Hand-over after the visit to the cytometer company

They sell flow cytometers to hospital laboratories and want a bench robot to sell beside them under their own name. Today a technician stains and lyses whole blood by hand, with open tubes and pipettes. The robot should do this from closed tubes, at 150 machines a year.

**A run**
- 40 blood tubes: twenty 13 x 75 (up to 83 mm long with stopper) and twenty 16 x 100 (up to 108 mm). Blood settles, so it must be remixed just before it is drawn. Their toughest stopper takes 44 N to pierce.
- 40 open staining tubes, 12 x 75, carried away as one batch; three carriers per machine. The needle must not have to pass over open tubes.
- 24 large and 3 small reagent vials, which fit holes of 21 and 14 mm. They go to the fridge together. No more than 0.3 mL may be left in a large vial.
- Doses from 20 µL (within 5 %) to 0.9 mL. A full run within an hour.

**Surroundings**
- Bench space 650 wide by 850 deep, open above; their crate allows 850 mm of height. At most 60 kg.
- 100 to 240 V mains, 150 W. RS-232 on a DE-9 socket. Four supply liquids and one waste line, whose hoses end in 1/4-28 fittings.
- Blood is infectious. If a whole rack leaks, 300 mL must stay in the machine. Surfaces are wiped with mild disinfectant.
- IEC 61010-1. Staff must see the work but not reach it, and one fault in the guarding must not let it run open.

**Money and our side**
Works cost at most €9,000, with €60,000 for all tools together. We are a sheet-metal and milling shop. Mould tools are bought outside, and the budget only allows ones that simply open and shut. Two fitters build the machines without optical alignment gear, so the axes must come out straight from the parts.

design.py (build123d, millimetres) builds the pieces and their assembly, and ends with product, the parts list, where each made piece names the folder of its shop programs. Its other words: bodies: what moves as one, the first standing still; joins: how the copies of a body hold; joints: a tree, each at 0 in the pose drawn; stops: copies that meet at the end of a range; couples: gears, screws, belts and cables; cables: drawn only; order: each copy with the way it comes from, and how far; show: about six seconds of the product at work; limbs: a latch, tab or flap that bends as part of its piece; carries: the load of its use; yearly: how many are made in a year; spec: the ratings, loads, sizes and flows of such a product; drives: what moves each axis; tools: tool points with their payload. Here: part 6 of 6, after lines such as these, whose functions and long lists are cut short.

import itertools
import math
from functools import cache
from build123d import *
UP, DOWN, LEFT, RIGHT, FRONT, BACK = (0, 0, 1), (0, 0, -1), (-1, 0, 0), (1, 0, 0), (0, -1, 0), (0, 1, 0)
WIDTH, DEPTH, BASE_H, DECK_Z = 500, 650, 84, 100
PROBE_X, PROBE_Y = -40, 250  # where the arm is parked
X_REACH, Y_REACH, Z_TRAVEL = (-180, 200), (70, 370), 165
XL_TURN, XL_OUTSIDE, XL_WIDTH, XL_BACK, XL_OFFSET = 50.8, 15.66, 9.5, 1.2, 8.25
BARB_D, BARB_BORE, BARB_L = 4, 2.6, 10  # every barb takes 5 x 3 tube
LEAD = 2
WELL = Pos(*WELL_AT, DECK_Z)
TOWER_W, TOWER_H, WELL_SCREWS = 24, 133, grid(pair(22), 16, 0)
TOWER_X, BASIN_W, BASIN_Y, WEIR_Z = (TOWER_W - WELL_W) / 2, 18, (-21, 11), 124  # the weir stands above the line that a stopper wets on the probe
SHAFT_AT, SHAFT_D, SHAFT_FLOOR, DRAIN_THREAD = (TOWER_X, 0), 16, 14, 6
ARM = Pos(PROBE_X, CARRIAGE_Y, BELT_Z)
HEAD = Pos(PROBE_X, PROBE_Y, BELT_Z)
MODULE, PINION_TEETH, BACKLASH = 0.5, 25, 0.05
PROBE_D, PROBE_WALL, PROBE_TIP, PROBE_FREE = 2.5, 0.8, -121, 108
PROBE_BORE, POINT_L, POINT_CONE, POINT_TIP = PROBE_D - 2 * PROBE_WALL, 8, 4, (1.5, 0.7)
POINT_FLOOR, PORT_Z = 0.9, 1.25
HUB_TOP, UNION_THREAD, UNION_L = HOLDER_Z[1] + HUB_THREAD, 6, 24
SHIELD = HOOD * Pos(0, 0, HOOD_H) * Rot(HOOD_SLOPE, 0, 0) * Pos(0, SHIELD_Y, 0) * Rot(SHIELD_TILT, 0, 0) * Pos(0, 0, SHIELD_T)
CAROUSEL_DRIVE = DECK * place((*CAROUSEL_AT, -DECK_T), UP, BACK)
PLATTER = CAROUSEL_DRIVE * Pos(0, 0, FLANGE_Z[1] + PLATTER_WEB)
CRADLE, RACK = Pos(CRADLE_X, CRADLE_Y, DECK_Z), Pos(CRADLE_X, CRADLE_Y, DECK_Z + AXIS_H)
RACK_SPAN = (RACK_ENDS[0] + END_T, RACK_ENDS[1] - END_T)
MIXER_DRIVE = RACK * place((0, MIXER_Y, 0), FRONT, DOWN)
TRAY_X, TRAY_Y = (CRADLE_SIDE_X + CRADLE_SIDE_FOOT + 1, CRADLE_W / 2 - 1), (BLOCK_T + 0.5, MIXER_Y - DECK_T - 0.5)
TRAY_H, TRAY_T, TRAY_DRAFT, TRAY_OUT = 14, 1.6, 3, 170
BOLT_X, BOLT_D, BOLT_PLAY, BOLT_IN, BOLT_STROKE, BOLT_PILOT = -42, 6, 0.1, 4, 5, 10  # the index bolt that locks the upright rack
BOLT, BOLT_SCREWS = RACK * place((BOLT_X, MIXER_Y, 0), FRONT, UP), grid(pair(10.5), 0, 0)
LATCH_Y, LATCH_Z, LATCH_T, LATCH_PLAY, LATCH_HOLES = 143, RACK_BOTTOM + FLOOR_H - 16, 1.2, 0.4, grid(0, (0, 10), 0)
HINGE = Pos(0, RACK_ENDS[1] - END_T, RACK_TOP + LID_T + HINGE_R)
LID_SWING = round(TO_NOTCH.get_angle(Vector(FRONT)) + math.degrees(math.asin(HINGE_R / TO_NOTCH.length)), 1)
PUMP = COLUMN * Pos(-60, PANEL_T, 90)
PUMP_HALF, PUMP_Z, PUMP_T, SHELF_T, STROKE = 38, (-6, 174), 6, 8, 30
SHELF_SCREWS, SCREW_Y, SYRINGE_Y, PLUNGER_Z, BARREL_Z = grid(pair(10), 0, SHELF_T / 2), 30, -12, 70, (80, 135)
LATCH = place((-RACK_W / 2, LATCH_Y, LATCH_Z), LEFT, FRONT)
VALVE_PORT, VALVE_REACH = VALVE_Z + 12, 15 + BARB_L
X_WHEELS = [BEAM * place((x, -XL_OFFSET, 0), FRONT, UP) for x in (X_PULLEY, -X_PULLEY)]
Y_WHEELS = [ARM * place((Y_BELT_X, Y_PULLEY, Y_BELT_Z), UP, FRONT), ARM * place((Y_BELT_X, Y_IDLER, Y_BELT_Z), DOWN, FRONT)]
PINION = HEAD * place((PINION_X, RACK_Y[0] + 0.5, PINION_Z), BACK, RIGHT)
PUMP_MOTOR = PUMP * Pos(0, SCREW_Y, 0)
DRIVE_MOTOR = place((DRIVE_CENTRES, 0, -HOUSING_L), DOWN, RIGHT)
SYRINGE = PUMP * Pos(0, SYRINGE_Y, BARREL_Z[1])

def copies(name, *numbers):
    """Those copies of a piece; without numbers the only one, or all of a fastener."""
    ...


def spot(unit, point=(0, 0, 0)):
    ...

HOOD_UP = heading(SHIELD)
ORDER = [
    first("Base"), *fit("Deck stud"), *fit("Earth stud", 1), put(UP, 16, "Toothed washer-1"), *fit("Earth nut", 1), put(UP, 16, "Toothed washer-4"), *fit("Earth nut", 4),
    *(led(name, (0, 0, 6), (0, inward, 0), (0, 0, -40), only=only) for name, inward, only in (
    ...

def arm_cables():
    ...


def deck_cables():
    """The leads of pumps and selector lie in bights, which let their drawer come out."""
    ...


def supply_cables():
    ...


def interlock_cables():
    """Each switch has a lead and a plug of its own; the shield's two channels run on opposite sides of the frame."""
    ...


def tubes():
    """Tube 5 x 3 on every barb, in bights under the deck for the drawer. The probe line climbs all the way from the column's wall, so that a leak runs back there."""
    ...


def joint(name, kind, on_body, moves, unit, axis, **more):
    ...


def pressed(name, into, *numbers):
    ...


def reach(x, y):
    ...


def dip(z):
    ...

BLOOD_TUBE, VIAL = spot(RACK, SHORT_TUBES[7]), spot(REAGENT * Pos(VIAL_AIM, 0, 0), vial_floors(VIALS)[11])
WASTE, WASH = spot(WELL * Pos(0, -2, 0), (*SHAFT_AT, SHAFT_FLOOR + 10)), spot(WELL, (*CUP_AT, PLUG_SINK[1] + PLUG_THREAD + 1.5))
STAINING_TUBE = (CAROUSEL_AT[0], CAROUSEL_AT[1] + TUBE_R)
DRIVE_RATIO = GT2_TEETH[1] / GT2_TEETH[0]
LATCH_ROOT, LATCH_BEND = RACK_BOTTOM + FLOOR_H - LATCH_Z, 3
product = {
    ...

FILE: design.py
    "joins": [
        *(join for name in ("Deck stud", "Foot clinch nut", "Bottom clinch nut", "Drawer clinch nut") for join in pressed(name, "Base-1")),
        *pressed("Earth stud", "Base-1", 1), *pressed("Earth stud", "Column-1", 2), *pressed("Earth stud", "Rear panel-1", 3),
        *pressed("Mast clinch nut", "X cable mast-1", 1), *pressed("Mast clinch nut", "Y cable mast-1", 2),
        *pressed("Cable bush", "X beam-1", 1), *pressed("Cable bush", "Z plate-1", 2), *pressed("Cable bush", "Pump plate-1", 3),
        *pressed("Cable bush", "Right frame rail-1", 4, 5), *pressed("Cable bush", "Left frame rail-1", 6, 7),
        *(join for name in ("Column clinch nut", "Rear clinch nut", "Inlet clinch nut", "Service stud") for join in pressed(name, "Column-1")),
        *pressed("Guard stud", "Left side guard-1", 1, 2, 3), *pressed("Guard stud", "Right side guard-1", 4, 5, 6), *pressed("Roof clinch nut", "Supply cover-1"), *pressed("Deck bush", "Deck-1", 1, 2),
        *pressed("Standoff", "Board plate-1"), *pressed("Reagent pin", "Deck-1"), *pressed("Foot dowel", "Deck-1"), *pressed("Beam dowel", "Upright-1", 1), *pressed("Beam dowel", "Upright-2", 2),
        *pressed("Drive pin", "Carousel hub-1"), *pressed("Trunnion", "Rack front-1"), *pressed("Keeper pin", "Rack lid-1"),
        # In the housings the outer rings are push fits, which lip, sleeve and plate hold along the axis
        *pressed("Bearing outer ring", "Drive housing-1", 1), *pressed("Bearing outer ring", "Drive housing-2", 2),
        *pressed("Top bearing outer ring", "Drive housing-1"), *pressed("Top bearing inner ring", "Spindle-1"), *pressed("Bearing inner ring", "Trunnion-1", 3),
        ["Probe-1", "Probe hub-1", "weld"], ["Probe point-1", "Probe-1", "weld"],  # laser welded
        ["Lid grip-1", "Rack lid-1", "glue"], ["Name plate-1", "Front frame rail-1", "glue"],
        *([f"Shield {name}-{k}", "Shield-1", "glue"] for name in ("corner", "glide", "ledge", "magnet") for k in (1, 2)), *([hook, "Hood-1", "glue"] for hook in copies("Hood hook", 1, 2)),
        *([f"{kind} pad-{k}", f"{side} frame rail-1", "glue"] for kind, side, numbers in (("Side", "Left", (1, 2)), ("Side", "Right", (3, 4)), ("Rear", "Rear", (1, 2))) for k in numbers),  # self-adhesive
        # Three carousels are stacked for storage; in work one stands on the hub, with its tubes
        ["Carousel base-1", "Carousel hub-1", "rests"], ["Carousel base-2", "Carousel cap-1", "rests"], ["Carousel base-3", "Carousel cap-2", "rests"], ["Chill plate-1", "Deck-1", "rests"],
    ],
    "joints": [
        joint("x", "slide", "frame", "x carriage", ARM, RIGHT, range=[x - PROBE_X for x in X_REACH]),
        joint("y", "slide", "x carriage", "y carriage", HEAD, BACK, range=[y - PROBE_Y for y in Y_REACH]),
        joint("z", "slide", "y carriage", "z slide", HEAD, UP, range=[-Z_TRAVEL, 0]),
        joint("carousel", "hinge", "frame", "carousel", PLATTER, UP),
        joint("rack", "hinge", "frame", "rack", MIXER_DRIVE, FRONT, range=[0, 180], after={"lock": BOLT_STROKE}),
        joint("lock", "slide", "frame", "index pin", BOLT, BACK, range=[0, BOLT_STROKE]),
        joint("syringe", "slide", "frame", "plunger", SYRINGE, UP, range=[-STROKE, 0]),
        joint("x rotor", "hinge", "frame", "x rotor", X_WHEELS[0], BACK),
        joint("x idler", "hinge", "frame", "x idler", X_WHEELS[1], BACK),
        joint("y rotor", "hinge", "x carriage", "y rotor", Y_WHEELS[0], UP),
        joint("y idler", "hinge", "x carriage", "y idler", Y_WHEELS[1], UP),
        joint("z rotor", "hinge", "y carriage", "z rotor", PINION, BACK),
        joint("carousel rotor", "hinge", "frame", "carousel rotor", CAROUSEL_DRIVE * DRIVE_MOTOR, UP),
        joint("rack rotor", "hinge", "frame", "rack rotor", MIXER_DRIVE * DRIVE_MOTOR, FRONT),
        joint("lead screw", "hinge", "frame", "lead screw", PUMP_MOTOR, UP),
        joint("lid", "hinge", "rack", "lid", RACK * HINGE, LEFT, range=[0, LID_SWING], holds_by="hand", after={"latch": LATCH_BEND}),
        joint("carrier", "slide", "rack", "carrier", RACK * Pos(0, sum(RACK_SPAN) / 2, 0), UP, range=[0, 115], comes_out=True, holds_by="hand", after={"latch": LATCH_BEND, "lid": LID_SWING}),
        joint("tray", "slide", "frame", "tray", CRADLE * Pos(0, sum(TRAY_Y) / 2, 0), RIGHT, range=[0, TRAY_OUT], loose=True),
        joint("shield", "slide", "frame", "shield", SHIELD, HOOD_UP, range=[0, 430], loose=True),
    ],
    "limbs": [{"name": "latch", "of": "Lid latch-1", "box": [[-12, LATCH_ROOT, -1], [12, 115, 8]], "at": spot(RACK * LATCH, (0, LATCH_ROOT, LATCH_T / 2)), "axis": list(FRONT), "range": [0, LATCH_BEND]}],
    "stops": [{"joint": "lid", "at": 0, "between": ["Rack lid-1", "Rack front-1"]}, {"joint": "lid", "at": LID_SWING, "between": ["Rack lid-1", "Column-1"]}],
    "couples": [  # for x and y, between names the pulley and the clamp that the belt carries, which is no wheel
        {"follows": "x rotor", "drive": "x", "ratio": 360 / XL_TURN, "between": ["X pulley-1", "X belt clamp-1"], "belt": "X belt-1"},
        {"follows": "x idler", "drive": "x rotor", "between": ["Idler wheel-1", "X pulley-1"], "belt": "X belt-1"},
        {"follows": "y rotor", "drive": "y", "ratio": 360 / XL_TURN, "between": ["Y pulley-1", "Y belt clamp-1"], "belt": "Y belt-1"},
        {"follows": "y idler", "drive": "y rotor", "between": ["Idler wheel-2", "Y pulley-1"], "belt": "Y belt-1"},
        {"follows": "z rotor", "drive": "z", "ratio": 360 / (math.pi * MODULE * PINION_TEETH), "between": ["Z pinion-1", "Z rack-1"]},
        {"follows": "carousel rotor", "drive": "carousel", "ratio": DRIVE_RATIO, "between": ["Small pulley-1", "Large pulley-1"], "belt": "Drive belt-1"},
        {"follows": "rack rotor", "drive": "rack", "ratio": DRIVE_RATIO, "between": ["Small pulley-2", "Large pulley-2"], "belt": "Drive belt-2"},
        {"follows": "lead screw", "drive": "syringe", "ratio": -360 / LEAD, "between": ["Lead screw-1", "Lead nut-1"]},
    ],
    "drives": [
        {"joint": "x", "by": ["X motor-1", "X rotor-1"], "rated": 60, "peak": 90, "speed": 800},
        {"joint": "y", "by": ["Y motor-1", "Y rotor-1"], "rated": 30, "peak": 45, "speed": 600},
        {"joint": "z", "by": ["Z motor-1", "Z rotor-1"], "rated": 48, "peak": 68, "speed": 390, "brake": True},
        {"joint": "carousel", "by": ["Drive motor-1", "Drive rotor-1"], "rated": 1.6, "peak": 2.1, "speed": 360},
        {"joint": "rack", "by": ["Drive motor-2", "Drive rotor-2"], "rated": 1.6, "peak": 2.1, "speed": 90},  # the controller's limit, which keeps drips inside the tray's rim
        {"joint": "lock", "by": ["Index bolt-1", "Index pin-1"], "rated": 4, "peak": 8, "speed": 100},
        {"joint": "syringe", "by": ["Syringe motor-1", "Lead screw-1"], "rated": 100, "peak": 200, "speed": 25},
    ],
    "tools": [{"on": "Probe point-1", "at": spot(HEAD, (0, 0, PROBE_TIP + 2)), "payload_kg": 0.1}],
    # Rails: 100-240 V, 2 A from the fused and switched inlet to the supply, with earth by way of the base's stud; 24 V, 6.5 A from the supply to the controller;
    #   24 V motor rail, 4.7 A, through the controller's soft-start transistor and relay to both stepper boards; 5 V, 1 A from a converter on each of these three boards,
    #   which an RS-485 bus links: it is biased at the controller and terminated at its ends, the stepper boards.
    # Stepper board 1, channels 1 to 3: X (2 A), Y (1.2 A) and Z (2 A), each with a motor, an encoder and a home sensor cable; Y's and Z's run in the flat bands.
    #   Its hold output lifts Z's brake (0.17 A) by two cores of the bands. At full speed 24 V leave X 69 N and Z 70 N; stoppers are pierced at 100 mm/s.
    # Stepper board 2, channels 1 to 3: carousel (1.5 A), rack (1.5 A) and syringe (1.2 A), each with a motor and a home sensor cable, through the board plate's grommet.
    #   Its hold output draws the rack's index bolt (0.17 A). Without the motor rail the brake holds Z, and the bolt the upright rack.
    # Controller: low-side outputs for the syringe's two valves, the selector's four solenoids, both pumps and the lamp; the fan on 24 V; RS-232 to the rear socket;
    #   inputs for the level board (a core of the bands), the lid sensor, the tanks' two float switches (rear socket) and the syringe's pressure sensor (valve cable).
    #   Nothing moves with the lid unlatched, and the syringe stops at 2 bar.
    # Each hood switch feeds one of the shield's two channels: reed switch 1 holds the relay's coil, reed switch 2 the transistor's gate, and either alone cuts the motor rail.
    #   The relay closes dry. The processor reads both channels, the relay's rest contact and the rail, and allows no start after they have disagreed.
    #   The machine has no stop button: drawing the shield away stops it.
    # Earth: studs in base, column and rear panel, and a link to the supply's minus; service panel and side guards are bonded by their bare studs.
    #   The inlet's earth goes on the base's stud first, under a nut of its own (IEC 61010-1); the leads' ring lugs aren't drawn
    # The mains terminals lie under the supply's clip-on cover and in insulated receptacles; these and the ties that hold the cables aren't drawn
    # Liquids: the wash pump draws from one of four inlets, and fills the syringe or flushes through the probe; the syringe doses, and the waste pump drains the wash well's shaft.
    "cables": [*supply_cables(), *interlock_cables(), *arm_cables(), *deck_cables(), *tubes()],
    "order": ORDER,
    "show": [
        {"move": {"lock": BOLT_STROKE}, "seconds": 0.1}, {"move": {"rack": 180, **reach(*VIAL[:2])}, "seconds": 3}, {"move": {"rack": 0, **dip(VIAL[2])}, "seconds": 3},
        {"move": {"lock": 0, "syringe": -8}, "seconds": 0.5}, {"move": {"z": 0}, "seconds": 0.65},
        {"move": reach(*BLOOD_TUBE[:2]), "seconds": 0.4}, {"move": dip(153), "seconds": 1.2}, {"move": {"syringe": -16}, "seconds": 0.5}, {"move": {"z": 0}, "seconds": 0.8},
        {"move": {**reach(*STAINING_TUBE), "carousel": 90}, "seconds": 0.6}, {"move": dip(140), "seconds": 0.55}, {"move": {"syringe": 0}, "seconds": 1}, {"move": {"z": 0}, "seconds": 0.55},
        {"move": {**reach(*WASTE[:2]), "carousel": 225}, "seconds": 0.6}, {"move": dip(WASTE[2]), "seconds": 0.6}, {"move": dip(DECK_Z + TOWER_H + 5), "seconds": 0.45},
        {"move": reach(*WASH[:2]), "seconds": 0.15}, {"move": dip(WASH[2]), "seconds": 0.5}, {"move": {"z": 0, "carousel": 360}, "seconds": 0.65},
        {"move": {"x": 0, "y": 0}, "seconds": 0.4},
    ],
    "carries": [{"on": ["Rack floor-1"], "newtons": 52}],  # 40 full tubes and the piercing
    "spec": {
        "grams": 48000,
        "volts": 230, "watts": 150,
        "loads": [{"on": "Probe point-1", "newtons": 44, "way": list(UP), "at": spot(HEAD, (0, 0, PROBE_TIP + 2))}],  # piercing a stopper
        "flows": [{"of": "water", "bar": 2, "in": spot(HEAD, (0, 0, HUB_TOP + UNION_L - UNION_THREAD - 1)), "out": spot(HEAD, (POINT_TIP[0] / 2 - 0.1, 0, PROBE_TIP + PORT_Z)), "bore": 0.8},
                  {"of": "water", "bar": 2, "in": spot(PUMP, (VALVE_REACH - 1, SYRINGE_Y, VALVE_PORT)), "out": spot(PUMP, (1 - VALVE_REACH, SYRINGE_Y, VALVE_PORT)), "bore": 1},
                  {"of": "water", "in": spot(WELL, (*SHAFT_AT, WEIR_Z - 5)), "out": spot(WELL, (*SHAFT_AT, -9 - BARB_L)), "bore": 2.5}],
    },
}
